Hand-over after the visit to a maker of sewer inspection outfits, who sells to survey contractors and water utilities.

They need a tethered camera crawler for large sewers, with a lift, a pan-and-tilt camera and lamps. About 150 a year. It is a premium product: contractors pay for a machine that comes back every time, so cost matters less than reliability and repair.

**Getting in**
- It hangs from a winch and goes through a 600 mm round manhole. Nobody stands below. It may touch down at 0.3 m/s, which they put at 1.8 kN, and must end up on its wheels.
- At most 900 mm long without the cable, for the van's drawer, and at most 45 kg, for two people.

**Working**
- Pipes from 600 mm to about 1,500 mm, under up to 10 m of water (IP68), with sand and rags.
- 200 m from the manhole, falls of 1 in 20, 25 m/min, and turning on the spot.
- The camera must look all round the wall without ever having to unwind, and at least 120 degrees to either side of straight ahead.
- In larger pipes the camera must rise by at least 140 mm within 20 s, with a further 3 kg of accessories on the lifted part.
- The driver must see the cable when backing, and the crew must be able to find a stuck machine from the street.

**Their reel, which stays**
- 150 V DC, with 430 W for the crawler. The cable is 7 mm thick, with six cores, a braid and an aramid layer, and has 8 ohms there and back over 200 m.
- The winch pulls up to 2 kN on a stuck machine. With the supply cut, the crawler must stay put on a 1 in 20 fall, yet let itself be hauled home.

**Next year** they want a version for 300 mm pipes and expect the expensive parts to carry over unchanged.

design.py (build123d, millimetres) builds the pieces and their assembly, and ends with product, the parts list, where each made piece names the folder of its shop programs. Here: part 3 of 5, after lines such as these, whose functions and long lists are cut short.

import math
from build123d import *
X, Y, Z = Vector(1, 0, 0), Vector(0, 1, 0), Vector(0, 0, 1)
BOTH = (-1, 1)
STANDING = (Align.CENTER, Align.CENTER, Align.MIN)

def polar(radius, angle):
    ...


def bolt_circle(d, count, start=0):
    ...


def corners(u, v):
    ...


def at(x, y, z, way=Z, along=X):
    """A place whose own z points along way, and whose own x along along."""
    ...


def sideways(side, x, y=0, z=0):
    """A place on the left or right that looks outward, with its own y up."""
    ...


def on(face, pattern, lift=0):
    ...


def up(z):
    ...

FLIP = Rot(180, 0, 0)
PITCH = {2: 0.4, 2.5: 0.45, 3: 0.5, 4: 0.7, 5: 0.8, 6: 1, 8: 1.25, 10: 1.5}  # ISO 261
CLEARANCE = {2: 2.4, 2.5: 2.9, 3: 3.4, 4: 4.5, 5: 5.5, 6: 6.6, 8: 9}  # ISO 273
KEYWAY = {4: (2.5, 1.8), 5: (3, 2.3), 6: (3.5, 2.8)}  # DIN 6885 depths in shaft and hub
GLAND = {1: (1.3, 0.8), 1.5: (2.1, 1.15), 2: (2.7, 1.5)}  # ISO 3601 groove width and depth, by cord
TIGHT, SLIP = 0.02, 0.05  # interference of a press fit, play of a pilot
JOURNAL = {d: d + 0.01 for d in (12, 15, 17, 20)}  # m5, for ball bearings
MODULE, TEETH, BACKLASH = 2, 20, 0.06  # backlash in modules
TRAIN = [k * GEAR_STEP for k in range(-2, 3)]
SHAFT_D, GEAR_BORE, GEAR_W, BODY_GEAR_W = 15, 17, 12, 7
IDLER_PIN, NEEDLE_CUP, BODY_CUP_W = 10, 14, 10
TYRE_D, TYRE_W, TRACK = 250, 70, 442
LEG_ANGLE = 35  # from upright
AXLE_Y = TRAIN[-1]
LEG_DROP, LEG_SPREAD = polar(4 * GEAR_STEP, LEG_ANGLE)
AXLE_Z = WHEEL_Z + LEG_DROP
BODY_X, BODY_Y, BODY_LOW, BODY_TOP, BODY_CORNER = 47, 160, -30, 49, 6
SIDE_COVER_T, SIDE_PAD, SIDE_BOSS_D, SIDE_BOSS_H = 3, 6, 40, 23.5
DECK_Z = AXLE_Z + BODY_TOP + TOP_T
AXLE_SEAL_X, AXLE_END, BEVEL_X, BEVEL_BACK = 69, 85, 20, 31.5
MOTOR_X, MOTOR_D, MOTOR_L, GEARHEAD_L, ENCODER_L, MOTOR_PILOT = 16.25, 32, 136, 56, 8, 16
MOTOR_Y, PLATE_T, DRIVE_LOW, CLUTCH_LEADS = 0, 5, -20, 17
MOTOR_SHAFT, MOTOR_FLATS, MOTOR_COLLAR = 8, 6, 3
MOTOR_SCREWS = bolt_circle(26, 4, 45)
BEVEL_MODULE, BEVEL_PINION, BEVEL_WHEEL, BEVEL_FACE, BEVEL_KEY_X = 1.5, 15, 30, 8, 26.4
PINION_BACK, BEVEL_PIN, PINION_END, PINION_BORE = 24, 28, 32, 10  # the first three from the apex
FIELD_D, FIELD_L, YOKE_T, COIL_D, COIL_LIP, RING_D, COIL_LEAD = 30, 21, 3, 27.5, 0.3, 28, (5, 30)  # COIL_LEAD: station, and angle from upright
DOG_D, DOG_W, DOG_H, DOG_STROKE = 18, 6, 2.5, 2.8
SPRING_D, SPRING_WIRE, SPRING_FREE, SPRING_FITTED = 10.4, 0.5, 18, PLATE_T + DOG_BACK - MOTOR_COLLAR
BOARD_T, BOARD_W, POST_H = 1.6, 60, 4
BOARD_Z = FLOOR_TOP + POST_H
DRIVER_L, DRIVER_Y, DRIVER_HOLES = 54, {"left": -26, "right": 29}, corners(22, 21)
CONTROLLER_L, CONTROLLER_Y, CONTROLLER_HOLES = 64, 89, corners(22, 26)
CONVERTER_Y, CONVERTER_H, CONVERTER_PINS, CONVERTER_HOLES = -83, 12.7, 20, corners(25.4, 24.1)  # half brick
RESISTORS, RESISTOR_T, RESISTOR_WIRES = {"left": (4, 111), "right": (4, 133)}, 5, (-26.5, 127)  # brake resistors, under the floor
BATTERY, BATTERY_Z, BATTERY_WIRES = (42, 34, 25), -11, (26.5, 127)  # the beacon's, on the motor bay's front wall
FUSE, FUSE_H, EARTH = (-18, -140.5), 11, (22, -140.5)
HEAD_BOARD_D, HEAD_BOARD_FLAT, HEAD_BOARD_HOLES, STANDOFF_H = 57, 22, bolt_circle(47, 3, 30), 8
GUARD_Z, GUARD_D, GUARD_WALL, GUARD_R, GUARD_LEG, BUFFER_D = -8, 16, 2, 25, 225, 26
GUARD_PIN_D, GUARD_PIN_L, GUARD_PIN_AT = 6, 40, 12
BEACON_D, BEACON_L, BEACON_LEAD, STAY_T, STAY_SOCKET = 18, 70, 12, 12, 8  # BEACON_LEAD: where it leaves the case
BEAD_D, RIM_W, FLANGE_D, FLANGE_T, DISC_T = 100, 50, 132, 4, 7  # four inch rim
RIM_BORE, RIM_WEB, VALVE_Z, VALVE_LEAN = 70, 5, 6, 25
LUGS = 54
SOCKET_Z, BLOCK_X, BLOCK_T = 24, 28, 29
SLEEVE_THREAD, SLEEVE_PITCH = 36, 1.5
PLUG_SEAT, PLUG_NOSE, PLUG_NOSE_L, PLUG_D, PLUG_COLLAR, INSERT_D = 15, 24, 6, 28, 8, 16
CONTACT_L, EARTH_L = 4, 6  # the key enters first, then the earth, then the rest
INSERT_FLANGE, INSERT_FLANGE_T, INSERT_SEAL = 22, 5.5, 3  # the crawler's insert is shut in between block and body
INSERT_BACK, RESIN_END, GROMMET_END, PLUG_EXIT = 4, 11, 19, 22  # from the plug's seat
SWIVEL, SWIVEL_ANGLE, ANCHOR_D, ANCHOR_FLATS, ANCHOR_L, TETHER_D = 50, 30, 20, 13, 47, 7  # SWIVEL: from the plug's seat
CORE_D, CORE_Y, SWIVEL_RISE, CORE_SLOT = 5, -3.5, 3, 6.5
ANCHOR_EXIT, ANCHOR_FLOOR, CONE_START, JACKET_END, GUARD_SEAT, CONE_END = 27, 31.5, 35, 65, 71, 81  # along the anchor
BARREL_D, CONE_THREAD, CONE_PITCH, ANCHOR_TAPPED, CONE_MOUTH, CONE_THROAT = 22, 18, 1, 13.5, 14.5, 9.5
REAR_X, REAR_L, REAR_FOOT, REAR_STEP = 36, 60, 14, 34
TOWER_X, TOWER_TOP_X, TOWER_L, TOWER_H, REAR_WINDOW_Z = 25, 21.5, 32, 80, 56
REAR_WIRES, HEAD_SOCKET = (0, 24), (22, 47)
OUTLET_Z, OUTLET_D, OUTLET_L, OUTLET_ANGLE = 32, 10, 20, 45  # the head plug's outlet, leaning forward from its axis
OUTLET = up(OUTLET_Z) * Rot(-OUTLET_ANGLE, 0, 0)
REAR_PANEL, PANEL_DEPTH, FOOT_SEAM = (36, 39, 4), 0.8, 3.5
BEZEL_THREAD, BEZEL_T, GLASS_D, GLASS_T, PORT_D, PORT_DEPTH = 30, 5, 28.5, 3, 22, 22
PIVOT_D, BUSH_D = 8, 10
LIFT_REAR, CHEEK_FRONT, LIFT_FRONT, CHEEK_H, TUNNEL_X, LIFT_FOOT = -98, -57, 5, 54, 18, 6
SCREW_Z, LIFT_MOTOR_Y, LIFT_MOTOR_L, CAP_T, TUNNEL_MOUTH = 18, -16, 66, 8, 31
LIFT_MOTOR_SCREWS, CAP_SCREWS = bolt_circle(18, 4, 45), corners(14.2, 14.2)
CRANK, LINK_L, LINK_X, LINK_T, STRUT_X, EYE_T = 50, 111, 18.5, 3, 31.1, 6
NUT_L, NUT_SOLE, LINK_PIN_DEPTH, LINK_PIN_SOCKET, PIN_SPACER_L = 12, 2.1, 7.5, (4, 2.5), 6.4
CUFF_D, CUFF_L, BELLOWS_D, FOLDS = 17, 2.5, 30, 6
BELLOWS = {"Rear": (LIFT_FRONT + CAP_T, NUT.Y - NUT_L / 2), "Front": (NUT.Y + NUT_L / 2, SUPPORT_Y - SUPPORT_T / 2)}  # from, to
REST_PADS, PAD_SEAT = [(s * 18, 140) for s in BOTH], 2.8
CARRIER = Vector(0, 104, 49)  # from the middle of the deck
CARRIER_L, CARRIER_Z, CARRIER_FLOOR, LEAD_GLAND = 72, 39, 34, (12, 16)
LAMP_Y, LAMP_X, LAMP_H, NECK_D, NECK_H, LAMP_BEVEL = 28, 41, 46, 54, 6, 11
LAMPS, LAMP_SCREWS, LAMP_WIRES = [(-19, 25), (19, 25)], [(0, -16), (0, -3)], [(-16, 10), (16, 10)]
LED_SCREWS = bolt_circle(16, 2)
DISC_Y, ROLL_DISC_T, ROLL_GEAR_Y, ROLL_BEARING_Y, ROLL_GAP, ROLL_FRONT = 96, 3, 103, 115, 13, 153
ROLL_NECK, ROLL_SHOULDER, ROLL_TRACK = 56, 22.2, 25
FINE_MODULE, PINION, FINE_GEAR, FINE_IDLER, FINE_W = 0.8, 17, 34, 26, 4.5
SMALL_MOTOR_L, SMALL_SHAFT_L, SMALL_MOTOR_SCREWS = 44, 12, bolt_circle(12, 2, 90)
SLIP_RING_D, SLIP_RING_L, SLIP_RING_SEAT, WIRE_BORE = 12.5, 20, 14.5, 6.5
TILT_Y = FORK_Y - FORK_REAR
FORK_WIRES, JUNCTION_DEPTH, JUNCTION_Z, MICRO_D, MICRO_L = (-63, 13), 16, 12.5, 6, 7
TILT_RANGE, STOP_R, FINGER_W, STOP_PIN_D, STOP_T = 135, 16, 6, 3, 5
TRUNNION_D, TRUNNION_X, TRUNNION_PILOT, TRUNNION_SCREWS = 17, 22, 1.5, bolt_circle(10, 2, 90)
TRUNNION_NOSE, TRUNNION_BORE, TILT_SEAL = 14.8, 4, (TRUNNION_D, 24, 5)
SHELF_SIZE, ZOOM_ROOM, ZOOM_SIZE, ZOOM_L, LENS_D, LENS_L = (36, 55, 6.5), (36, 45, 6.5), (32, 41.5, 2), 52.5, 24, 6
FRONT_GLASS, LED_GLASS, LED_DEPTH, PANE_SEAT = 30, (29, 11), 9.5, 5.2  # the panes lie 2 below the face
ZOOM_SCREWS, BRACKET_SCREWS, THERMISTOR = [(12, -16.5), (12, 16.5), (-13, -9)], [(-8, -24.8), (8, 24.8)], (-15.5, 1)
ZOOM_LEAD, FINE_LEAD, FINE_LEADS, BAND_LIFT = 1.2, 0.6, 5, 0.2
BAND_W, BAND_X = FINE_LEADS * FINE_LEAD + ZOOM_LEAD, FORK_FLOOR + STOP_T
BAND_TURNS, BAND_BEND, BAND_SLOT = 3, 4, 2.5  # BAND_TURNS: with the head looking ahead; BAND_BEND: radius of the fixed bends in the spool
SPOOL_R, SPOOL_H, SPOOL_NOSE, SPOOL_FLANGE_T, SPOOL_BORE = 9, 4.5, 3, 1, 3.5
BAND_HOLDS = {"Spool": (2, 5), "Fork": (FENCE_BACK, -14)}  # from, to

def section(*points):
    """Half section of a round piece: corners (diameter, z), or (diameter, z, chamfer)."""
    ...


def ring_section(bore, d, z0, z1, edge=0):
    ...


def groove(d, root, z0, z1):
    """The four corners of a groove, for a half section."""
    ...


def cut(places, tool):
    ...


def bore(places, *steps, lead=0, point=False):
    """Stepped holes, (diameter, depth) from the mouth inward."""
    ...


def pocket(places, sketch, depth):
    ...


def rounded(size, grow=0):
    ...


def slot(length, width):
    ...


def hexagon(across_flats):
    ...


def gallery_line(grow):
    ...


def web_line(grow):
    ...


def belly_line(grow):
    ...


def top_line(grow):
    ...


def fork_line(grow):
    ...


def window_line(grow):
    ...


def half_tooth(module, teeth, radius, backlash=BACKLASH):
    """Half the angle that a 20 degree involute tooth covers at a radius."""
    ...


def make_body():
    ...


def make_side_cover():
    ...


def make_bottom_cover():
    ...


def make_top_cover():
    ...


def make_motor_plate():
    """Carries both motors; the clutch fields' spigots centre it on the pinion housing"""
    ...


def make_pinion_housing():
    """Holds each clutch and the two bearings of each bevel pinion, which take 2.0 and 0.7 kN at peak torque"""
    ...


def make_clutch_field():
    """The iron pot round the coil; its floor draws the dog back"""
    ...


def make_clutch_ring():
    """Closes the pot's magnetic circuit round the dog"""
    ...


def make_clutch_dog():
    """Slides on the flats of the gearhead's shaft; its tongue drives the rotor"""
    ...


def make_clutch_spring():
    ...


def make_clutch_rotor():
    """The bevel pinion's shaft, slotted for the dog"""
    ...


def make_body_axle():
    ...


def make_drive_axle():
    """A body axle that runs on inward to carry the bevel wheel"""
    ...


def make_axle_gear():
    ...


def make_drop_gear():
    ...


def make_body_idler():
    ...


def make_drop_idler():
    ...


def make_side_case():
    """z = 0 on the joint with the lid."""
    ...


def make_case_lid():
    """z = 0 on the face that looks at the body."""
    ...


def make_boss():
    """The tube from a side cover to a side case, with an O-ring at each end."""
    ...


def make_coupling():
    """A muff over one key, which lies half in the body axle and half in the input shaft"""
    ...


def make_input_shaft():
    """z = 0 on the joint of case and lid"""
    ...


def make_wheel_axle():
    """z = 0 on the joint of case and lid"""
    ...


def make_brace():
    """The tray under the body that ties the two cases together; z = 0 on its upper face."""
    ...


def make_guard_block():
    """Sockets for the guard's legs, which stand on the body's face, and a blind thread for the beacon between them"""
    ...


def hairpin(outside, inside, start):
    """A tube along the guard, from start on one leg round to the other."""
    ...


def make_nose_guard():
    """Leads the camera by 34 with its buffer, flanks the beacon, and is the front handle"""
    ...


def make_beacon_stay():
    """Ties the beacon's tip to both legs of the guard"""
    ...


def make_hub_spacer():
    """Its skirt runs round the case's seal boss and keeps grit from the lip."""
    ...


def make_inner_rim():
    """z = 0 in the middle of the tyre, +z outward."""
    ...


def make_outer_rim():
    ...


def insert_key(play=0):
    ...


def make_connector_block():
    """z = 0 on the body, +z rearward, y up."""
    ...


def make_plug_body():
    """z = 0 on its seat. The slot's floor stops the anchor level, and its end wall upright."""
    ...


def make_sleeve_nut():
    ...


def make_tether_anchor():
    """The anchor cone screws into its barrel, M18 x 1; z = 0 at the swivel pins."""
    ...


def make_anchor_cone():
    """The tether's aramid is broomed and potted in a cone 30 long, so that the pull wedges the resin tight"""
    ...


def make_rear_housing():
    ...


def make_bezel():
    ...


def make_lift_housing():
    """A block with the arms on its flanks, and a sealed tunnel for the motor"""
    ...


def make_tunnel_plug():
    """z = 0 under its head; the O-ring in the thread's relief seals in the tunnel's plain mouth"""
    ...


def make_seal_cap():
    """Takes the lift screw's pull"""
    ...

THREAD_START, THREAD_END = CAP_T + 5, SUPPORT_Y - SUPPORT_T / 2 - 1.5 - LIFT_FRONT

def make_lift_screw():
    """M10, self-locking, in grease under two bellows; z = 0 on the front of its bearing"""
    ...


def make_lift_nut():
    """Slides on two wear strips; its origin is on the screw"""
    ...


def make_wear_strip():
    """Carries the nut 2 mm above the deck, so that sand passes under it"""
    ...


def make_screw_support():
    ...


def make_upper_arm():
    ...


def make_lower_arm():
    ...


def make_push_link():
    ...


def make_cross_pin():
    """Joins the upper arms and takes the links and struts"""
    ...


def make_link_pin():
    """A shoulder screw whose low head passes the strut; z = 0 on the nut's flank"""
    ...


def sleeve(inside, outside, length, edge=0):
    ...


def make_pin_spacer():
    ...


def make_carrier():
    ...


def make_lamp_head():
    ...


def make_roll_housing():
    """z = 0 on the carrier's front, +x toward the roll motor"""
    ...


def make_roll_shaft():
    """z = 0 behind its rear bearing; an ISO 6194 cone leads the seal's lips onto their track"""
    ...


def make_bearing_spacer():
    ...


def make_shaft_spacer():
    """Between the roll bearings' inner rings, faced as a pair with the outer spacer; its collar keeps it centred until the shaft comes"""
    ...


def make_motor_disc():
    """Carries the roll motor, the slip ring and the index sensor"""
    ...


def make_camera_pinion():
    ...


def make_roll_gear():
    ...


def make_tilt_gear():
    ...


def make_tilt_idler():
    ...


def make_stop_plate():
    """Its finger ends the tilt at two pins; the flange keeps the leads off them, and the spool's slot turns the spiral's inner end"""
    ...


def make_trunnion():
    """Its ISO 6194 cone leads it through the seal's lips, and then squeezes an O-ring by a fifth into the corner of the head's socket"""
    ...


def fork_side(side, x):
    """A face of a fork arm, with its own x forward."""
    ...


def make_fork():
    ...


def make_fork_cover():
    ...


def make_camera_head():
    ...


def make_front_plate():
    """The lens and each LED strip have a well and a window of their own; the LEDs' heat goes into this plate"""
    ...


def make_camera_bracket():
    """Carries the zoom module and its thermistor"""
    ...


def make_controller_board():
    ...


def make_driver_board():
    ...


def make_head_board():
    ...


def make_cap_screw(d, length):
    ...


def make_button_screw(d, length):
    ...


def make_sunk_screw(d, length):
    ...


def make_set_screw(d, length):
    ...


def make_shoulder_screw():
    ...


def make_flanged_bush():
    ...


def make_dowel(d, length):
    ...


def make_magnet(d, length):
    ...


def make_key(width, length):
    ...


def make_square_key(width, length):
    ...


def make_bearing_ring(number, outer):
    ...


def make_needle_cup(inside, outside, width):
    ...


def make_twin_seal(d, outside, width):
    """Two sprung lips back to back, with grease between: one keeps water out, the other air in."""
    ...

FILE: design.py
def make_bellows(length):
    """Drawn as long as it stands with the lift folded."""
    wall, pitch = 0.3, (length - 2 * CUFF_L) / FOLDS
    roots, neck = [CUFF_L + k * pitch for k in range(FOLDS)], CUFF_D + 2 * wall
    outer = [corner for z in roots for corner in ((neck, z), (BELLOWS_D, z + pitch / 2 - wall), (BELLOWS_D, z + pitch / 2 + wall))]
    inner = [corner for z in roots for corner in ((CUFF_D, z + wall), (BELLOWS_D - 2 * wall, z + pitch / 2), (CUFF_D, z + pitch - wall))]
    with BuildPart() as bellows:
        revolve(section((CUFF_D, 0), (neck, 0), *outer, (neck, length - CUFF_L), (neck, length), (CUFF_D, length), *inner[::-1]), Axis.Z)
    return bellows.part


def make_o_ring(inside, cord):
    with BuildPart() as ring:
        Torus((inside + cord) / 2, cord / 2)
    return ring.part


def make_cover_seal(line, cord):
    """An O-ring as it lies in its groove."""
    path = line(0).face().outer_wire()
    with BuildPart() as ring:
        with BuildSketch(Plane(path @ 0, z_dir=path % 0)):
            Circle(cord / 2)
        sweep(path=path)
    return ring.part


def make_shaft_circlip(root, width, lug):
    with BuildPart() as clip:
        with BuildSketch():
            with Locations((0, 0.2 * width)):
                Circle(root / 2 + 0.8 * width)
            Rectangle(10, root, align=(Align.CENTER, Align.MAX))
            Circle(root / 2 + lug, mode=Mode.INTERSECT)
            Circle(root / 2, mode=Mode.SUBTRACT)
            Rectangle(3.3, root, align=(Align.CENTER, Align.MAX), mode=Mode.SUBTRACT)
            with Locations(*[(s * 3.3, -root / 2 - 0.9) for s in BOTH]):
                Circle(0.85, mode=Mode.SUBTRACT)
        extrude(amount=1)
    return clip.part


def make_bore_circlip():
    with BuildPart() as clip:
        with BuildSketch():
            Circle(33.7 / 2)
            with Locations((0, -0.6)):
                Circle(14.3, mode=Mode.SUBTRACT)
            with Locations((-5.8, -12.8), (5.8, -12.8)):
                Circle(2.5)
                Circle(1.25, mode=Mode.SUBTRACT)
            Rectangle(6.4, 20, align=(Align.CENTER, Align.MAX), mode=Mode.SUBTRACT)
        extrude(amount=1.2)
    return clip.part


def make_e_clip():
    with BuildPart() as clip:
        with BuildSketch():
            Circle(6)
            Circle(3, mode=Mode.SUBTRACT)
            Rectangle(6, 5.2, align=(Align.MIN, Align.CENTER), mode=Mode.SUBTRACT)
        extrude(amount=0.7)
    return clip.part


def make_standoff():
    with BuildPart() as post:
        extrude(hexagon(5.5), STANDOFF_H)
        revolve(ring_section(0, 3, -6, 0), Axis.Z)
        bore([up(STANDOFF_H)], (3, 6))
    return post.part


def make_eye_bolt():
    with BuildPart() as bolt:
        revolve(section((0, -13), (6, -13, 0.6), (6, 0), (20, 0), (20, 2.7), (4.5, 6), (0, 6)), Axis.Z)
        with Locations((0, 0, 18)):
            Torus(14, 4, rotation=(90, 0, 0))
    return bolt.part


def make_rest_pad():
    """Its screw bears on a moulded-in washer, which is drawn as one with the rubber"""
    with BuildPart() as pad:
        revolve(section((4.3, 0), (20, 0), (17, 10, 0.8), (9, 10), (9, PAD_SEAT), (4.3, PAD_SEAT)), Axis.Z)
    return pad.part


def make_axle_cap():
    """Keeps rags and fingers from the middle axle, which the carriage leaves unused."""
    with BuildPart() as cap:
        revolve(section((SIDE_BOSS_D - 1.4, 0, 1), (43, 0), (43, 34, 2), (0, 34), (0, 32), (SIDE_BOSS_D - 1.4, 32, 1)), Axis.Z)
    return cap.part


def make_tyre():
    crown, bead, side = TYRE_D / 2, BEAD_D / 2, RIM_W / 2
    with BuildPart() as tyre:
        with BuildSketch(Plane.XZ):
            with BuildLine():
                Polyline((bead + 17, side - 6), (bead, side - 8), (bead, side), (FLANGE_D / 2 + 1, side))
                ThreePointArc((FLANGE_D / 2 + 1, side), (92, TYRE_W / 2), (112, 29))
                ThreePointArc((112, 29), (118, 23.5), (121.5, 17))
                ThreePointArc((bead + 17, side - 6), (92, TYRE_W / 2 - 6), (crown - 9, 0))
                mirror(about=Plane.XZ)
                ThreePointArc((121.5, 17), (crown, 0), (121.5, -17))
            make_face()
            with Locations(*[(r, s * z) for r, z in ((crown, 5), (crown - 2.5, 15)) for s in BOTH]):
                Rectangle(8, 2.6, mode=Mode.SUBTRACT)  # four grooves run round
        revolve(axis=Axis.Z)
        # notches part the shoulders into lugs, and sipes the ribs into blocks
        notch = [(118.5, 15), (126, 15), (126, 36), (101, 36), (110, 26)]
        sipe = [(121.5, 5), (126, 5), (126, 15), (119.5, 15)]
        for outline, width, shift in ((notch, 5, 0), (sipe, 2.5, 0.5)):
            tool = Solid.extrude(Face(Wire.make_polygon([(r, -width / 2, z) for r, z in outline])), width * Y)
            cut([Rot(0, 0, 360 * (k + shift + turn / 360) / LUGS) * Rot(turn, 0, 0) for k in range(LUGS) for turn in (0, 180)], tool)
    return tyre.part


def tube_section(wall):
    bead, side = BEAD_D / 2 + wall, RIM_W / 2 - wall
    with BuildSketch(mode=Mode.PRIVATE) as area:
        with BuildLine():
            Polyline((bead, 0), (bead, side - 8), (BEAD_D / 2 + 17, side - 6))
            ThreePointArc((BEAD_D / 2 + 17, side - 6), (92, TYRE_W / 2 - 6 - wall), (TYRE_D / 2 - 9 - wall, 0))
            mirror(about=Plane.XZ)
        make_face()
    return Plane.XZ * area.sketch


def make_inner_tube():
    """As pumped up, against tyre and rim."""
    with BuildPart() as tube:
        revolve(tube_section(0), Axis.Z)
        with Locations((47, 0, VALVE_Z)):
            Cylinder(3.5, 12, rotation=(0, 90, 0))
        with Locations(Pos(42, 0, VALVE_Z - 3.5) * Rot(0, -VALVE_LEAN, 0)):
            Cylinder(4, 28, align=STANDING)  # the bent valve leans toward the axle, so that a 20 mm chuck clears the rim
        revolve(tube_section(1.2), Axis.Z, mode=Mode.SUBTRACT)
    return tube.part


def make_gearmotor(d, length, gearhead, pilot, shaft, thread, holes):
    """Gearhead, motor and encoder; z = 0 on the mounting face."""
    with BuildPart() as motor:
        revolve(section((0, -length), (0.7 * d, -length, 0.5), (0.7 * d, ENCODER_L - length), (d, ENCODER_L - length), *groove(d, d - 0.8, -gearhead - 0.5, -gearhead), (d, 0, 0.3),
                        (pilot - 0.03, 0), (pilot - 0.03, 2, 0.3), (0, 2)), Axis.Z)
        bore([up(2)], (shaft + 0.1, 10))
        bore(on(up(0), holes), (thread, 2 * thread))
    return motor.part


def make_motor_shaft(d, length, across_flats, flat, collar=0):
    with BuildPart() as shaft:
        revolve(ring_section(0, d, -7.9, length, 0.3), Axis.Z)
        with Locations(*[(0, s * (across_flats + d) / 2, length) for s in BOTH]):
            Box(d, d, 2 * flat, mode=Mode.SUBTRACT)
        if collar:
            revolve(ring_section(0, d + 2.6, collar - 0.8, collar), Axis.Z)
    return shaft.part


def make_clutch_coil():
    """The bobbin's lip keeps the dog from sticking to the pot's floor."""
    length, inside = FIELD_L - 2 * YOKE_T - 0.2, DOG_D + 0.6
    with BuildPart() as coil:
        revolve(section((SPRING_D + 1.6, 0), (COIL_D, 0, 0.3), (COIL_D, length), (inside, length), (inside, COIL_LIP), (SPRING_D + 1.6, COIL_LIP)), Axis.Z)
    return coil.part


def bevel(teeth, mate, inside, hub, front, back):
    """A straight bevel gear with its apex at the origin and a tooth on +x."""
    cone, reach = math.atan2(teeth, mate), BEVEL_MODULE * math.hypot(teeth, mate) / 2
    along, across = Vector(math.sin(cone), 0, math.cos(cone)), Vector(math.cos(cone), 0, -math.sin(cone))
    toe, virtual = 1 - BEVEL_FACE / reach, teeth / math.cos(cone)
    pitch = BEVEL_MODULE * virtual / 2
    tip, root = along * reach + across * BEVEL_MODULE, along * reach - across * 1.6 * BEVEL_MODULE
    flank = [polar(r, 180 / virtual - half_tooth(BEVEL_MODULE, virtual, r, 0.1)) for r in (pitch + k * BEVEL_MODULE for k in (-1.25, -0.45, 0.25, 1.3))]
    gap = [along * reach + across * (u - pitch) + Y * v for u, v in flank + [(u, -v) for u, v in flank[::-1]]]
    with BuildPart() as gear:
        revolve(section((inside, toe * root.Z), *[(2 * p.X, p.Z) for p in (toe * root, toe * tip, tip, root)], (inside, root.Z + (0.8 if teeth > mate else 0))), Axis.Z)
        revolve(ring_section(inside, hub, front, back), Axis.Z)
        tool = Solid.make_loft([Wire.make_polygon([p * f for p in gap]) for f in (toe - 0.02, 1.02)], ruled=True)
        cut([Rot(0, 0, 360 * (k + 0.5) / teeth) for k in range(teeth)], tool)
    return gear.part


def make_bevel_wheel():
    with BuildPart() as gear:
        add(bevel(BEVEL_WHEEL, BEVEL_PINION, SHAFT_D, 25, BEVEL_X - MOTOR_X, BEVEL_BACK - MOTOR_X))
        Box(SHAFT_D + 2 * KEYWAY[5][1], 5, BEVEL_BACK - MOTOR_X, align=STANDING, mode=Mode.SUBTRACT)
    return gear.part


def make_bevel_pinion():
    with BuildPart() as gear:
        add(bevel(BEVEL_PINION, BEVEL_WHEEL, PINION_BORE, JOURNAL[17], PINION_BACK - 1, PINION_END))
        revolve(ring_section(PINION_BORE, 19, PINION_BACK - 0.7, PINION_BACK), Axis.Z)  # shoulder for the bearing on its hub
        bore([at(0, 9, BEVEL_PIN, Y)], (3, 18))
    return gear.part


def strut_eye():
    with BuildPart(mode=Mode.PRIVATE) as eye:
        Cylinder(7, EYE_T)
        Box(16, 8, EYE_T, align=(Align.MIN, Align.CENTER, Align.CENTER))
        Hole((PIVOT_D + 0.1) / 2)
    return eye.part


def make_strut_tube():
    """Along x from its eye."""
    with BuildPart() as tube:
        with Locations(at(16, 0, 0, X, Y)):
            Cylinder(7.5, 90, align=STANDING)
        fillet(tube.edges().filter_by(GeomType.CIRCLE), 1.5)
        bore([at(106, 0, 0, X, Y)], (6.1, 84))
        add(strut_eye())
    return tube.part


def make_strut_rod():
    with BuildPart() as rod:
        with Locations(at(14, 0, 0, X, Y)):
            Cylinder(5.5, 3, align=STANDING)
            Cylinder(3, 87, align=STANDING)
        add(strut_eye())
    return rod.part


def make_block(width, length, height):
    """A potted or cased module."""
    with BuildPart() as module:
        extrude(rounded((width, length, min(width, length) / 8)), height)
    return module.part


def make_converter():
    with BuildPart() as brick:
        extrude(rounded((61, 58, 2)), CONVERTER_H)
        bore(on(up(CONVERTER_H), CONVERTER_HOLES), (CLEARANCE[3], CONVERTER_H))
        with Locations(*on(up(CONVERTER_H), corners(8, CONVERTER_PINS))):
            Cylinder(1, 2, align=STANDING)
    return brick.part


def make_earth_terminal():
    with BuildPart() as terminal:
        with BuildSketch():
            Circle(5.7 / 2)
            Rectangle(4.8, 2.8, align=(Align.MIN, Align.CENTER))
            Circle(3.2 / 2, mode=Mode.SUBTRACT)
        extrude(amount=0.75)
        with Locations(at(4.2, 0, 1.7, X, Y)):
            Cylinder(3.3 / 2, 4.8, align=STANDING)
    return terminal.part

def make_potting():
    """Resin as it has set round the inner jacket, the aramid and the end of the outer jacket."""
    throat = CONE_THROAT - SLIP
    with BuildPart() as resin:
        revolve(section((CORE_D, CONE_START), (CONE_MOUTH - SLIP, CONE_START), (throat, JACKET_END), (throat, GUARD_SEAT), (TETHER_D, GUARD_SEAT), (TETHER_D, JACKET_END), (CORE_D, JACKET_END)), Axis.Z)
    return resin.part


def make_plug_potting():
    """Resin over the end of the inner jacket and the insert's solder cups."""
    with BuildPart() as resin:
        revolve(ring_section(0, INSERT_D - 0.8 - SLIP, INSERT_BACK, RESIN_END, 0.2), Axis.Z)
        bore([Pos(0, CORE_Y, RESIN_END)], (CORE_D, RESIN_END))
    return resin.part


def make_band_potting(start, end):
    """Soft resin as it has set round the band in a slot; the six leads share one plain passage"""
    with BuildPart() as resin:
        with BuildSketch(Plane.YZ.offset(start)):
            Rectangle(BAND_SLOT, SPOOL_H, align=(Align.CENTER, Align.MIN))
            with Locations((0, BAND_LIFT + BAND_W / 2)):
                SlotOverall(BAND_W, ZOOM_LEAD, rotation=90, mode=Mode.SUBTRACT)
        extrude(amount=end - start)
    return resin.part


def make_core_grommet():
    """Its wall is squeezed by a quarter, and its nose lines the hole where the jacket leaves the plug."""
    with BuildPart() as grommet:
        revolve(section((CORE_D, RESIN_END), (8.5, RESIN_END), (8.5, GROMMET_END), (CORE_SLOT, GROMMET_END), (CORE_SLOT, PLUG_EXIT + 3), (CORE_D, PLUG_EXIT + 3)), Axis.Z)
    return grommet.part


def make_insert(length, male):
    """Six contacts round the earth contact; z = 0 on its mating face."""
    contacts = [(0, 0), *bolt_circle(9, 6)]
    with BuildPart() as insert:
        revolve(ring_section(0, INSERT_D - SLIP, -length, 0, 0.3), Axis.Z)
        extrude(insert_key(SLIP), -length)
        if male:
            d, front, seal, (width, depth) = INSERT_FLANGE - 2 * SLIP, INSERT_FLANGE_T - SLIP - length, INSERT_SEAL - length, GLAND[1.5]
            revolve(section((0, -length), (d, -length, 0.3), *groove(d, INSERT_FLANGE - 2 * depth, seal - width / 2, seal + width / 2), (d, front, 0.3), (0, front)), Axis.Z)
            with Locations(*contacts):
                Cylinder(0.75, CONTACT_L, align=STANDING)
            Cylinder(0.75, EARTH_L, align=STANDING)
        else:
            bore(on(up(0), contacts), (1.5, EARTH_L + 0.5), lead=0.3)
    return insert.part


def make_fill_valve():
    with BuildPart() as valve:
        revolve(section((0, -6), (6, -6, 0.5), (6, 0), (15, 0), (15, 7.5, 1.5), (0, 7.5)), Axis.Z)
        bore([up(-6) * FLIP], (2.5, 10))
        pocket([up(7.5)], hexagon(4), 2)
    return valve.part


def make_bend_guard():
    with BuildPart() as guard:
        ribs = [corner for z in range(16, 54, 4) for corner in groove(11, 9.5, z, z + 1.5)]
        revolve(section((TETHER_D + 0.4, 0), (11.9, 0), (11.9, 13), (11, 14), *ribs, (11, 56), (9, 60), (TETHER_D + 0.4, 60)), Axis.Z)
    return guard.part


def make_head_socket():
    with BuildPart() as socket:
        revolve(ring_section(0, 12, -8, 13, 0.5), Axis.Z)
        extrude(hexagon(17), 4)
    return socket.part


def make_head_plug():
    """Its outlet aims the lead over the lift's cross pin."""
    with BuildPart() as plug:
        ribs = [corner for z in range(4, 28, 5) for corner in groove(22, 20, z, z + 1.5)]
        revolve(section((12, 0), (22, 0, 1), *ribs, (22, 40, 3), (0, 40), (0, 9), (12, 9)), Axis.Z)
        with Locations(OUTLET):
            Cylinder(OUTLET_D / 2, OUTLET_L, align=STANDING)
    return plug.part


def make_gland():
    with BuildPart() as gland:
        extrude(hexagon(15), 3.5)
        revolve(section((0, -8), (12, -8), (12, 5.5), (16.7, 5.5), (16.7, 16), (12, 22), (0, 22)), Axis.Z)
        Hole(3.1)
    return gland.part


def make_led_window():
    with BuildPart() as glass:
        extrude(slot(*LED_GLASS), GLASS_T)
    return glass.part


def make_beacon():
    """Its coil lies along the pipe, in a plastic case outside the hull"""
    with BuildPart() as sonde:
        revolve(section((0, -8), (12, -8, 0.8), (12, 0), (BEACON_D, 0), (BEACON_D, BEACON_L, 3), (0, BEACON_L)), Axis.Z)
        extrude(hexagon(19), 8)
    return sonde.part


def make_brake_resistor():
    """TO-247, with its two leads toward -x."""
    with BuildPart() as resistor:
        with Locations((-5, 0)):
            Box(21, 16, RESISTOR_T, align=STANDING)
        with Locations(*[(-18, s * 5, RESISTOR_T / 2) for s in BOTH]):
            Box(6, 1.5, 0.8)
        Hole(3.6 / 2)
    return resistor.part


def make_micro_socket():
    with BuildPart() as socket:
        revolve(ring_section(0, MICRO_D, -MICRO_L, 0, 0.2), Axis.Z)
        bore([up(0)], (MICRO_D - 1.2, 3.2))
    return socket.part


def make_micro_plug():
    with BuildPart() as plug:
        revolve(section((0, -3), (MICRO_D - 1.2, -3, 0.3), (MICRO_D - 1.2, 0), (MICRO_D, 0), (MICRO_D, 4, 0.5), (0, 4)), Axis.Z)
    return plug.part


def make_lens_hood():
    """Presses on the glass, and walls the rear lens off from its lamps."""
    with BuildPart() as hood:
        revolve(section((10, 0), (12, 0), (12, 6.2), (7.5, 6.2), (7.5, 5), (10, 5)), Axis.Z)
    return hood.part


def make_rear_camera():
    with BuildPart() as camera:
        revolve(section((0, 0), (PORT_D - 0.1, 0), (PORT_D - 0.1, 8), (10, 8), (10, 13), (7, 13), (6, 12), (0, 12)), Axis.Z)
        with Locations(*on(up(8), bolt_circle(16, 2))):
            Box(3.5, 3.5, 2, align=STANDING)
    return camera.part


def make_lamp_led():
    with BuildPart() as led:
        Cylinder(10.5, BOARD_T, align=STANDING)
        Cylinder(3.2, BOARD_T + 3, align=STANDING)
        fillet(led.edges().group_by(Axis.Z)[-1], 2.5)
        bore(on(up(BOARD_T), LED_SCREWS), (CLEARANCE[3], BOARD_T))
    return led.part


def make_reflector():
    with BuildPart() as cone:
        revolve(section((7, 0), (9, 0), (21.6, 12), (20, 12)), Axis.Z)
    return cone.part


def make_led_strip():
    with BuildPart() as strip:
        extrude(slot(24, 7), BOARD_T)
        with Locations(*bolt_circle(15, 2)):
            Cylinder(1.7, BOARD_T + 2, align=STANDING)
        fillet(strip.edges().group_by(Axis.Z)[-1], 1.2)
        Hole(CLEARANCE[2] / 2)
    return strip.part


def make_zoom_module():
    with BuildPart() as module:
        extrude(rounded(ZOOM_SIZE), -ZOOM_L)
        revolve(section((0, 0), (LENS_D, 0), (LENS_D, LENS_L), (17, LENS_L), (16, LENS_L - 1), (0, LENS_L - 0.5)), Axis.Z)
        bore(on(up(0), ZOOM_SCREWS), (2, 5.5))
    return module.part


def make_slip_ring_stator():
    with BuildPart() as stator:
        revolve(ring_section(0, SLIP_RING_D, -SLIP_RING_L, 0, 0.3), Axis.Z)
        bore([up(0)], (WIRE_BORE, 15))
    return stator.part


def make_slip_ring_rotor():
    with BuildPart() as rotor:
        revolve(ring_section(0, WIRE_BORE - 0.1, -14.9, 7, 0.3), Axis.Z)
    return rotor.part


# ==== Pieces, their places, and the order in which they go together

ALUMINIUM, STAINLESS, GEAR_STEEL, BRASS = "aluminium 6061-T6", "stainless steel 316", "case-hardening steel 16MnCr5", "brass C360"
HARD_STAINLESS, SOFT_IRON = "stainless steel 420", "free-cutting steel 11SMnPb30"
PIECES, MAKERS, PLACES = {}, {}, {}
BODIES, JOINS, JOINTS, COUPLES, LOOPS, SPRINGS, STOPS = {"frame": []}, [], [], [], [], [], []
BENCHES = [[]]  # the steps of the whole, and of each group that is being built aside


def made(material, finish, *makers):
    for maker in makers:
        folder = maker.__name__.removeprefix("make_")
        name = folder.replace("_", " ").capitalize()
        PIECES[name], MAKERS[name] = {"folder": folder, "material": material, "finish": finish}, (maker,)


def bought(name, sold_as, *maker, material=STAINLESS, finish="stainless steel", **more):
    PIECES[name], MAKERS[name] = {"bought": sold_as, "material": material, "finish": finish, **more}, maker
    return name


def thread(d, pitch, place, z0, z1, male=False):
    return {"male": male, "d": d, "pitch": pitch, "from": tuple((place * up(z0)).position), "to": tuple((place * up(z1)).position)}


def copy(piece, place, body="frame", **joins):
    """One more copy of a piece, with what it is pressed, glued or clamped to."""
    PLACES.setdefault(piece, []).append(place)
    name = f"{piece}-{len(PLACES[piece])}"
    BODIES.setdefault(body, []).append(name)
    JOINS.extend([name, other, how] for how, other in joins.items() if other)
    return name


def axis(place, way=Z):
    return (place * Pos(way)).position - place.position


def put(names, *moves, **more):
    """The next step; the moves lead from the copies' place outward."""
    step = {"put": list(names), **more}
    if len(moves) > 1:
        step["path"] = [tuple(move) for move in moves]
    elif moves:
        step |= {"from": tuple(moves[0].normalized()), "travel": moves[0].length}
    BENCHES[-1].append(step)
    return names[0]


def fit(piece, place, *moves, body="frame", **joins):
    return put([copy(piece, p, body, **joins) for p in (place if isinstance(place, list) else [place])], *moves)


def begin_group():
    BENCHES.append([])


def end_group(name, *moves):
    steps = BENCHES.pop()
    BENCHES[-1].append({"group": name, "steps": steps})
    put(["@" + name], *moves)


def joint(name, base, place, way, kind="hinge", **more):
    """A joint, and the body of the same name that it moves."""
    JOINTS.append({"name": name, "type": kind, "on": base, "moves": name, "at": tuple(place.position), "axis": tuple(way), **more})
    return name


def loop(first, second, place):
    LOOPS.append({"between": [first, second], "at": tuple(place.position), "axis": tuple(X)})


def couple(follower, driver, ratio):
    """Two gears in mesh, each as (joint, copy)."""
    COUPLES.append({"follows": follower[0], "drive": driver[0], "ratio": ratio, "between": [follower[1], driver[1]]})


def meshed(spin, line, teeth=TEETH, mate=TEETH):
    """How far a gear is turned that lies along line from one turned by spin."""
    return line + 180 + 180 / mate - (spin - line) * teeth / mate


SCREWS = {"Cap": ("ISO4762", make_cap_screw), "Button": ("ISO7380", make_button_screw), "Countersunk": ("ISO10642", make_sunk_screw), "Set": ("ISO4026", make_set_screw)}
NITRILE = {"material": "rubber NBR", "finish": "black rubber"}
STEEL = {"material": "steel C45", "finish": "steel"}
SPRING = {"material": "spring steel", "finish": "blackened steel", "flexible": True}
PLASTIC = {"material": "PA6", "finish": "black plastic"}
INSULATOR = {"material": "PBT-GF30 V0", "finish": "black plastic"}
LIGHT = {"material": ALUMINIUM, "finish": "aluminium"}
GLASS = {"material": "glass", "finish": "clear"}


def screws(kind, d, length, places, body="frame"):
    """Every screw and threaded pin goes in with medium threadlocker, which is not listed as a join"""
    standard, maker = SCREWS[kind]
    piece = bought(f"{kind} screw M{d}x{length}", f"{standard} M{d}x{length}", maker, d, length)
    return fit(piece, places, axis(places[0]) * (length + 40), body=body)


def dowel(d, length):
    return bought(f"Dowel {d}x{length}", f"ISO2338 {d}x{length}", make_dowel, d, length)


def key(width, length):
    """Stainless at the wheels, where it lies in the wet."""
    grade, metal = ("stainless A4", {}) if width == 6 else ("steel C45", STEEL)
    return bought(f"Key {width}x{length}", f"parallel key DIN6885 A {width} x {width} x {length}, {grade}", make_key, width, length, **metal)


def fit_key(shaft, d, width, length, z, body, *further):
    return fit(key(width, length), shaft * at(d / 2 - KEYWAY[width][0], 0, z, X, Z), axis(shaft, X) * 8, *further, body=body)


def o_ring(inside, cord):
    return bought(f"O-ring {inside}x{cord}", f"ORING {inside}x{cord}", make_o_ring, inside, cord, **NITRILE)


def lay_seal(piece, cord, faces, body="frame"):
    return fit(piece, [face * up(-GLAND[cord][1] / 2) for face in faces], axis(faces[0]) * 40, body=body)


def fit_sealed(fitting, d, place, body="frame"):
    lay_seal(o_ring(d, 1), 1, [place], body)
    fit(fitting, place, axis(place) * 70, body=body)


def roll_on(inside, cord, place, body="frame"):
    return fit(o_ring(inside, cord), place, axis(place) * -20, body=body)


def fit_bearing(number, place, move, body, housing=None, base="frame"):
    """Both rings; gives the inner one, which belongs to the turning body. Without a housing, a cover slides over it later."""
    inner, outer = (bought(f"Bearing {number} {ring}", f"BEARING {number}", make_bearing_ring, number, ring == "outer", material="bearing steel 100Cr6", finish="steel") for ring in ("inner", "outer"))
    return put([copy(inner, place, body), copy(outer, place, base, press=housing)], move)


def pressed(shaft, *others):
    JOINS.extend([other, shaft, "press"] for other in others)


def gearmotor(name, sold_as, grams, sizes, shaft):
    d, holes = sizes[-2:]
    bought(name, sold_as, make_gearmotor, *sizes, **STEEL, grams=grams, threads=[thread(d, PITCH[d], p, 0, -2 * d) for p in on(up(0), holes)])
    bought(name + " shaft", sold_as, make_motor_shaft, *shaft, **STEEL)


made(ALUMINIUM, "aluminium", make_body, make_side_cover, make_bottom_cover, make_top_cover, make_motor_plate, make_side_case, make_case_lid, make_boss, make_inner_rim, make_outer_rim,
     make_connector_block, make_rear_housing, make_bezel, make_lift_housing, make_tunnel_plug, make_seal_cap, make_screw_support, make_carrier, make_lamp_head, make_roll_housing,
     make_bearing_spacer, make_motor_disc, make_fork, make_fork_cover, make_camera_head, make_front_plate, make_pinion_housing, make_guard_block)
made(STAINLESS, "stainless steel", make_body_axle, make_coupling, make_input_shaft, make_hub_spacer, make_plug_body, make_sleeve_nut, make_tether_anchor,
     make_lift_screw, make_upper_arm, make_lower_arm, make_push_link, make_link_pin, make_roll_shaft, make_shaft_spacer, make_anchor_cone)
made(HARD_STAINLESS, "stainless steel", make_drive_axle, make_cross_pin, make_wheel_axle, make_trunnion)  # hardened: the first two for their load, the others for their seals in sand
made(GEAR_STEEL, "steel", make_axle_gear, make_drop_gear, make_body_idler, make_drop_idler, make_clutch_dog, make_clutch_rotor)
made(SOFT_IRON, "blackened steel", make_clutch_field, make_clutch_ring)
made("stainless steel 304", "stainless steel", make_clutch_spring)
made(BRASS, "brass", make_camera_pinion, make_roll_gear, make_tilt_gear, make_tilt_idler, make_stop_plate)
made("stainless steel 304", "dark grey paint", make_brace, make_nose_guard)
made("phosphor bronze", "bronze", make_lift_nut)
made("acetal (POM)", "black plastic", make_pin_spacer, make_wear_strip, make_beacon_stay)
made("aluminium 5052-H32", "aluminium", make_camera_bracket)
made("FR4", "green plastic", make_controller_board, make_driver_board, make_head_board)

# threads between two made pieces
PIECES["Bezel"]["threads"] = [thread(BEZEL_THREAD, 1, up(0), 0, BEZEL_T, True)]
PIECES["Rear housing"]["threads"] = [thread(BEZEL_THREAD, 1, at(0, 0, REAR_WINDOW_Z, -Y), -PANEL_DEPTH, -6.5)]
PIECES["Lamp head"]["threads"] = [thread(BEZEL_THREAD, 1, at(x, LAMP_Y, z, Y), 0, -6.5) for x, z in LAMPS]
PIECES["Tunnel plug"]["threads"] = [thread(BEZEL_THREAD, 1, up(0), -6, -GLAND[1.5][0], True)]
PIECES["Lift housing"]["threads"] = [thread(BEZEL_THREAD, 1, at(0, LIFT_REAR, SCREW_Z, -Y), -GLAND[1.5][0], -7.5)]
PIECES["Sleeve nut"]["threads"] = [thread(SLEEVE_THREAD, SLEEVE_PITCH, up(0), 0, 5.5, True)]
PIECES["Connector block"]["threads"] = [thread(SLEEVE_THREAD, SLEEVE_PITCH, up(BLOCK_T), 0, 2.4 - PLUG_SEAT)]
PIECES["Anchor cone"]["threads"] = [thread(CONE_THREAD, CONE_PITCH, up(0), CONE_START, ANCHOR_L - 2, True)]
PIECES["Tether anchor"]["threads"] = [thread(CONE_THREAD, CONE_PITCH, up(0), ANCHOR_L, ANCHOR_L - ANCHOR_TAPPED)]
PIECES["Lift screw"]["threads"] = [thread(10, PITCH[10], up(0), THREAD_START, THREAD_END, True)]
PIECES["Lift nut"]["threads"] = [thread(10, PITCH[10], at(0, 0, 0, Y), -NUT_L / 2 - CUFF_L, NUT_L / 2 + CUFF_L), *[thread(6, PITCH[6], sideways(side, TUNNEL_X), 0, -LINK_PIN_DEPTH - 1.5) for side in BOTH]]
PIECES["Link pin"]["threads"] = [thread(6, PITCH[6], up(0), -LINK_PIN_DEPTH, -1.5, True)]

# Lip seals, bushes, and spring and grooved pins are sold oversize for their press fits, and drawn at the size of their seats
for sizes in ((12, 19, 5), (15, 26, 7), TILT_SEAL, (20, 35, 7), (ROLL_TRACK, 35, 7)):
    bought(f"Lip seal {sizes[0]}", "rotary shaft seal {} x {} x {}, type DC with two opposed lips, nbr".format(*sizes), make_twin_seal, *sizes, **NITRILE)
for name, inside, cord, line in (("Gallery", 158, 2, gallery_line), ("Web", 177, 2, web_line), ("Belly", 226, 2, belly_line), ("Top", 226, 2, top_line),
                                 ("Fork", 76, 1.5, fork_line), ("Window", 57, 1.5, window_line)):
    bought(name + " seal", f"endless seal of {cord} mm round cord, NBR 70, {round(math.pi * (inside + cord))} long", make_cover_seal, line, cord, **NITRILE)
for name, d, outside, width, length in (("Body", IDLER_PIN, NEEDLE_CUP, BODY_CUP_W, 22), ("Drop", IDLER_PIN, NEEDLE_CUP, GEAR_W, 28)):
    bought(name + " needle cup", f"drawn cup needle bearing HK{d:02}{width:02}, {d} x {outside} x {width}", make_needle_cup, d, outside, width, material="bearing steel 100Cr6", finish="steel")
    bought(name + " idler pin", f"hardened dowel pin ISO 8734 {d} x {length}, 60 HRC", make_dowel, d, length, material="bearing steel 100Cr6", finish="steel")
for name, (start, end) in BELLOWS.items():
    bought(name + " bellows", "lead screw bellows of polyurethane-coated fabric, 17 x 30, 10 to 60 long", make_bellows, end - start, material="fabric", finish="black rubber", flexible=True)
gearmotor("Drive motor", "planetary gear motor 32 mm, 24 V, 85 W, 111:1, 70 rpm, 8 N m, encoder", 600,
          (MOTOR_D, MOTOR_L, GEARHEAD_L, MOTOR_PILOT, MOTOR_SHAFT, 3, MOTOR_SCREWS), (MOTOR_SHAFT, 25, MOTOR_FLATS, 18, MOTOR_COLLAR))
gearmotor("Lift motor", "planetary gear motor 28 mm, 24 V, 15 W, 100 rpm, 1 N m, encoder", 190, (28, LIFT_MOTOR_L, 28, 12, 6, 2.5, LIFT_MOTOR_SCREWS), (6, 12, 3.9, 6))
gearmotor("Camera motor", "planetary gear motor 16 mm, 24 V, 2 W, 370:1, 12 rpm, 0.3 N m, slip clutch, encoder", 42, (16, SMALL_MOTOR_L, 20, 6, 4, 2, SMALL_MOTOR_SCREWS), (4, SMALL_SHAFT_L, 3, FINE_W))
TYRE = "pneumatic tyre 250 x 70 with inner tube, for a 4 inch rim"
STRUT, SLIP_RING = "gas spring with 8 mm eyes 6/15, stroke 60, length 185, 150 N, stainless", "capsule slip ring 12.5 mm, 18 ways, 2 A"
bought("Clutch coil", "solenoid coil on its bobbin, 18.6 x 27.5 x 15, 24 V, 24 ohm, 1.5 W holding", make_clutch_coil, **PLASTIC, grams=24)
bought("Bevel wheel", "case-hardened straight bevel gear, module 1.5, 30 teeth", make_bevel_wheel, material=GEAR_STEEL, finish="steel")
bought("Bevel pinion", "case-hardened straight bevel gear, module 1.5, 15 teeth", make_bevel_pinion, material=GEAR_STEEL, finish="steel")
bought("Bevel pin", "heavy coiled spring pin ISO 8748 3 x 16, 7.6 kN in double shear", make_dowel, 3, 16, material="spring steel", finish="steel")
bought("Bevel key", "square-ended parallel key DIN6885 B 5 x 5 x 10, steel C45", make_square_key, 5, 10, **STEEL)
bought("Bevel shim", "shim ring 15 x 19 x 0.5", sleeve, SHAFT_D + SLIP, 19, 0.5, **STEEL)
bought("Circlip 12", "shaft circlip DIN 471 12 x 1, groove 11.5 x 1.1", make_shaft_circlip, 11.5, 1.8, 3.3, **SPRING)
bought("Circlip 15", "shaft circlip DIN 471 15 x 1, groove 14.3 x 1.1", make_shaft_circlip, 14.3, 2.2, 3.6, **SPRING)
bought("Circlip 32", "bore circlip DIN 472 32 x 1.2, groove 33.7 x 1.3", make_bore_circlip, **SPRING)
bought("Wave washer", "DIN137 M5", sleeve, 5.3, 10, 0.5)
bought("Swivel pin", "grooved pin ISO 8741 5 x 10, stainless A4", make_dowel, 5, 10)
bought("E-clip", "DIN6799 6", make_e_clip)
bought("Tyre", TYRE, make_tyre, material="rubber NR", finish="black rubber", grams=850)
bought("Inner tube", TYRE, make_inner_tube, material="butyl rubber", finish="black rubber", grams=170, flexible=True)
bought("Pivot screw", "shoulder screw 8 x 8, M6, ISO 7379, A4", make_shoulder_screw, threads=[thread(6, PITCH[6], up(0), -2.6, -11, True)])
bought("Arm bush", "polymer collar bush for wet use, bore 8, seat 10, 7.5 long", make_flanged_bush, **PLASTIC)
bought("Link bush", "plain bush 8 x 10 x 3, plastic", sleeve, PIVOT_D + TIGHT, BUSH_D, LINK_T, 0.3, **PLASTIC)
bought("Core grommet", "rubber sealing grommet 4.5 x 8.5, with sleeve", make_core_grommet, **NITRILE)
bought("Lead grommet", "slit rubber grommet sleeve 6 x 8 x 5", sleeve, 6, 8, PLATE_T, **NITRILE)
bought("Lift grommet", "slit rubber grommet sleeve 4 x 9 x 3", sleeve, 4, 9, 3, **NITRILE)
bought("Slip ring grommet", "slit rubber grommet sleeve 12.5 x 14.5 x 3", sleeve, SLIP_RING_D - 0.2, SLIP_RING_SEAT + 0.2, ROLL_DISC_T, **NITRILE)
bought("Lens hood", "rubber lens hood for a 10 mm lens", make_lens_hood, **NITRILE)
bought("Index grommet", "rubber grommet sleeve 2 x 4 x 3", sleeve, 2, 4, ROLL_DISC_T, **NITRILE)
bought("Spool grommet", "rubber grommet sleeve 2.7 x 3.5 x 3.5", sleeve, 2.7, SPOOL_BORE, STOP_T - TRUNNION_PILOT, **NITRILE)
bought("Rest pad", "nitrile bump stop, 20 across and 10 high, for an M4 screw", make_rest_pad, **NITRILE)
bought("Axle cap", "push-on rubber cap for 40 mm tube", make_axle_cap, **NITRILE)
bought("Potting", "epoxy potting resin", make_potting, material="epoxy resin", finish="black plastic")
bought("Plug potting", "epoxy sealing resin for cable entries", make_plug_potting, material="epoxy resin", finish="black plastic")
for name, span in BAND_HOLDS.items():
    bought(name + " potting", "soft non-sag polyurethane potting resin, Shore A 50", make_band_potting, *span, material="rubber PU", finish="black rubber")
bought("Support bush", "plain bush 6 x 8 x 6, plastic", sleeve, 6 + TIGHT, 8, 6, **PLASTIC)
bought("Strut tube", STRUT, make_strut_tube, finish="black paint", grams=53)
bought("Strut rod", STRUT, make_strut_rod, finish="chrome", grams=27)
bought("Eye bolt", "eye bolt M6, 75 kg, stainless A2", make_eye_bolt, grams=45, threads=[thread(6, PITCH[6], up(0), -13, 0, True)])
bought("Nut magnet", "MAGNET 8x5", make_magnet, 8, 5, **STEEL)
bought("Sensor magnet", "MAGNET 3x2", make_magnet, 3, 2, **STEEL)
bought("Lift potentiometer", "magnetic strip potentiometer 10 kohm, 50 mm", make_block, 8, 62, 1.2, **PLASTIC)
bought("Limit sensor", "Hall limit sensor 3.3 V, 10 mT, potted", make_block, 8, 4, 1.5, **PLASTIC)
bought("Angle sensor", "magnetic angle sensor 3.3 V on flex", make_block, 6, 6, 1.3, **PLASTIC)
bought("Index sensor", "Hall index sensor 3.3 V on flex", make_block, 3, 4, 1.3, **PLASTIC)
bought("Fuse", "plug-in fuse T5 A, 250 V DC, in its holder", make_block, 16, 9, FUSE_H, **PLASTIC, grams=3)
bought("Earth terminal", "bare crimp ring terminal M3, 0.5-1.5 mm2", make_earth_terminal, material="copper", finish="tin")
bought("Lock washer", "serrated lock washer DIN 6798 A 3.2, stainless", sleeve, 3.2, 6, 0.4)
bought("Converter", "isolated DC/DC converter, half brick, 66 to 160 V in, 24 V out, 500 W", make_converter, **LIGHT, grams=140)
bought("Video transmitter", "twisted pair video transmitter 24 V, 1 W, two inputs and a select line", make_block, 44, 18, 7, **PLASTIC, grams=12)
bought("Beacon", "locating sonde 512 Hz, 24 V, 1 W, potted, with M12 stud and a water-blocked 6 mm lead", make_beacon, **PLASTIC, grams=45, threads=[thread(12, 1.5, up(0), -8, 0, True)])
bought("Beacon battery", "lithium-ion pack 7.4 V, 1.2 Ah, with protection, charger and switched 24 V, 1 W output", make_block, *BATTERY, **PLASTIC, grams=65)
bought("Guard buffer", "rubber hose 16 x 26, 120 long", hairpin, BUFFER_D, GUARD_D, GUARD_LEG - 20, **NITRILE)
bought("Guard pin", "coiled spring pin ISO 8750 6 x 40, stainless", make_dowel, GUARD_PIN_D, GUARD_PIN_L)
bought("Brake resistor", "thick-film power resistor TO-247, 5.6 ohm, rated 100 W on a heat sink", make_brake_resistor, material="epoxy resin", finish="black plastic", grams=4)
# The live tether has the shrouded contacts, and the crawler the pins.
bought("Socket insert", "keyed and flanged connector insert, 6 sealed pins and leading earth, 250 V, 8 A", make_insert, BLOCK_T - PLUG_SEAT - PLUG_NOSE_L, True, **INSULATOR)
bought("Plug insert", "keyed and sealed connector insert, 6 shrouded sockets and earth, 250 V, 8 A", make_insert, INSERT_BACK + PLUG_NOSE_L - 0.2, False, **INSULATOR)
bought("Fork socket", "keyed circular micro socket 6 mm, 16 ways, 1 A, with leads", make_micro_socket, **PLASTIC)
bought("Slip ring plug", "keyed circular micro plug 6 mm, 16 ways, 1 A", make_micro_plug, **PLASTIC)
bought("Thermistor", "NTC thermistor 10 kohm on flex", make_block, 3, 5, 1, **PLASTIC)
bought("Fill valve", "air fill valve M6 with cap", make_fill_valve, finish="#1c2040 paint", grams=9, threads=[thread(6, PITCH[6], up(0), -6, 0, True)])
bought("Bend guard", "spiral bend guard for 7 mm cable", make_bend_guard, material="PA6", finish="#8a6a60 plastic")
bought("Head socket", "sealed panel connector M12, 8 pins", make_head_socket, grams=14, threads=[thread(12, 1, up(0), -8, 0, True), thread(12, 1, up(0), 4, 13, True)])
bought("Head plug", "45 degree angled cable plug M12, 8 pins, with grip sleeve", make_head_plug, material="TPU", finish="#2a2848 plastic", grams=22, threads=[thread(12, 1, up(0), 0, 9)])
bought("Gland", "GLAND M12", make_gland)
bought("Standoff", "hexagon standoff M3 x 8, male and female", make_standoff, material=BRASS, finish="brass",
       threads=[thread(3, PITCH[3], up(0), -6, 0, True), thread(3, PITCH[3], up(STANDOFF_H), 0, -6)])
bought("Round window", "toughened glass disc 28.5 x 3", sleeve, 0, GLASS_D, GLASS_T, **GLASS)
bought("Front window", "toughened glass disc 30 x 3", sleeve, 0, FRONT_GLASS, GLASS_T, **GLASS)
bought("LED window", "toughened glass 29 x 11 x 3", make_led_window, **GLASS)
bought("Rear camera", "board camera 24 V with two 3 W LEDs", make_rear_camera, **LIGHT, grams=10)
bought("Lamp LED", "LED module 24 V, 20 W, on a metal core with its driver", make_lamp_led, material=ALUMINIUM, finish="white paint")
bought("Reflector", "LED reflector 21.6 mm, 40 degrees", make_reflector, material=ALUMINIUM, finish="chrome")
bought("LED strip", "LED module 24 V, 2 x 3 W, on a metal core with its driver", make_led_strip, material=ALUMINIUM, finish="white paint")

bought("Zoom module", "block camera 1920 x 1080, 10x zoom, 12 V, 3 W", make_zoom_module, **PLASTIC, grams=77, threads=[thread(2, PITCH[2], p, 0, -5.5) for p in on(up(0), ZOOM_SCREWS)])
bought("Slip ring stator", SLIP_RING, make_slip_ring_stator, **PLASTIC, grams=7)
bought("Slip ring rotor", SLIP_RING, make_slip_ring_rotor, **PLASTIC, grams=3)

BODY, DECK = up(AXLE_Z), up(DECK_Z)
BLOCK = BODY * at(0, -BODY_Y, SOCKET_Z, -Y)
NOSE = BODY * at(0, BODY_Y, GUARD_Z, Y)
PLUG = BLOCK * up(BLOCK_T - PLUG_SEAT)
SWIVEL_PINS = PLUG * Pos(0, SWIVEL_RISE, SWIVEL) * Rot(-SWIVEL_ANGLE, 0, 0)
ANCHOR = SWIVEL_PINS * Pos(0, -SWIVEL_RISE)
REAR, HEAD = DECK * Pos(0, -BODY_Y), DECK * Pos(CARRIER)
LEAD_PLUG = REAR * Pos(*HEAD_SOCKET, REAR_STEP + 4)
ROLL, TILT = HEAD * at(0, 0, 0, Y, Z), HEAD * Pos(0, TILT_Y)
SPOOL = TILT * fork_side(-1, BAND_X)
LAMP = HEAD * Pos(0, LAMP_Y, CARRIER_Z)
HEAD_BOARD = HEAD * at(0, CARRIER_FLOOR + STANDOFF_H, 0, Y, -X)
CONTROLLER = BODY * Pos(0, CONTROLLER_Y, BOARD_Z)
DRIVERS = {hand: BODY * Pos(0, y, BOARD_Z) for hand, y in DRIVER_Y.items()}
ENDS = {"rear": -1, "front": 1}
GEARS = {}  # the gear on each turning body


def leg_line(side, end):
    """Place and spin of the five gears of a leg, from the input shaft down."""
    spin = 0
    for k in range(len(TRAIN)):
        yield BODY * sideways(side, 0, end * (AXLE_Y + k * LEG_SPREAD / 4), -k * LEG_DROP / 4) * Rot(0, 0, spin)
        spin = meshed(spin, side * end * LEG_ANGLE - 90)
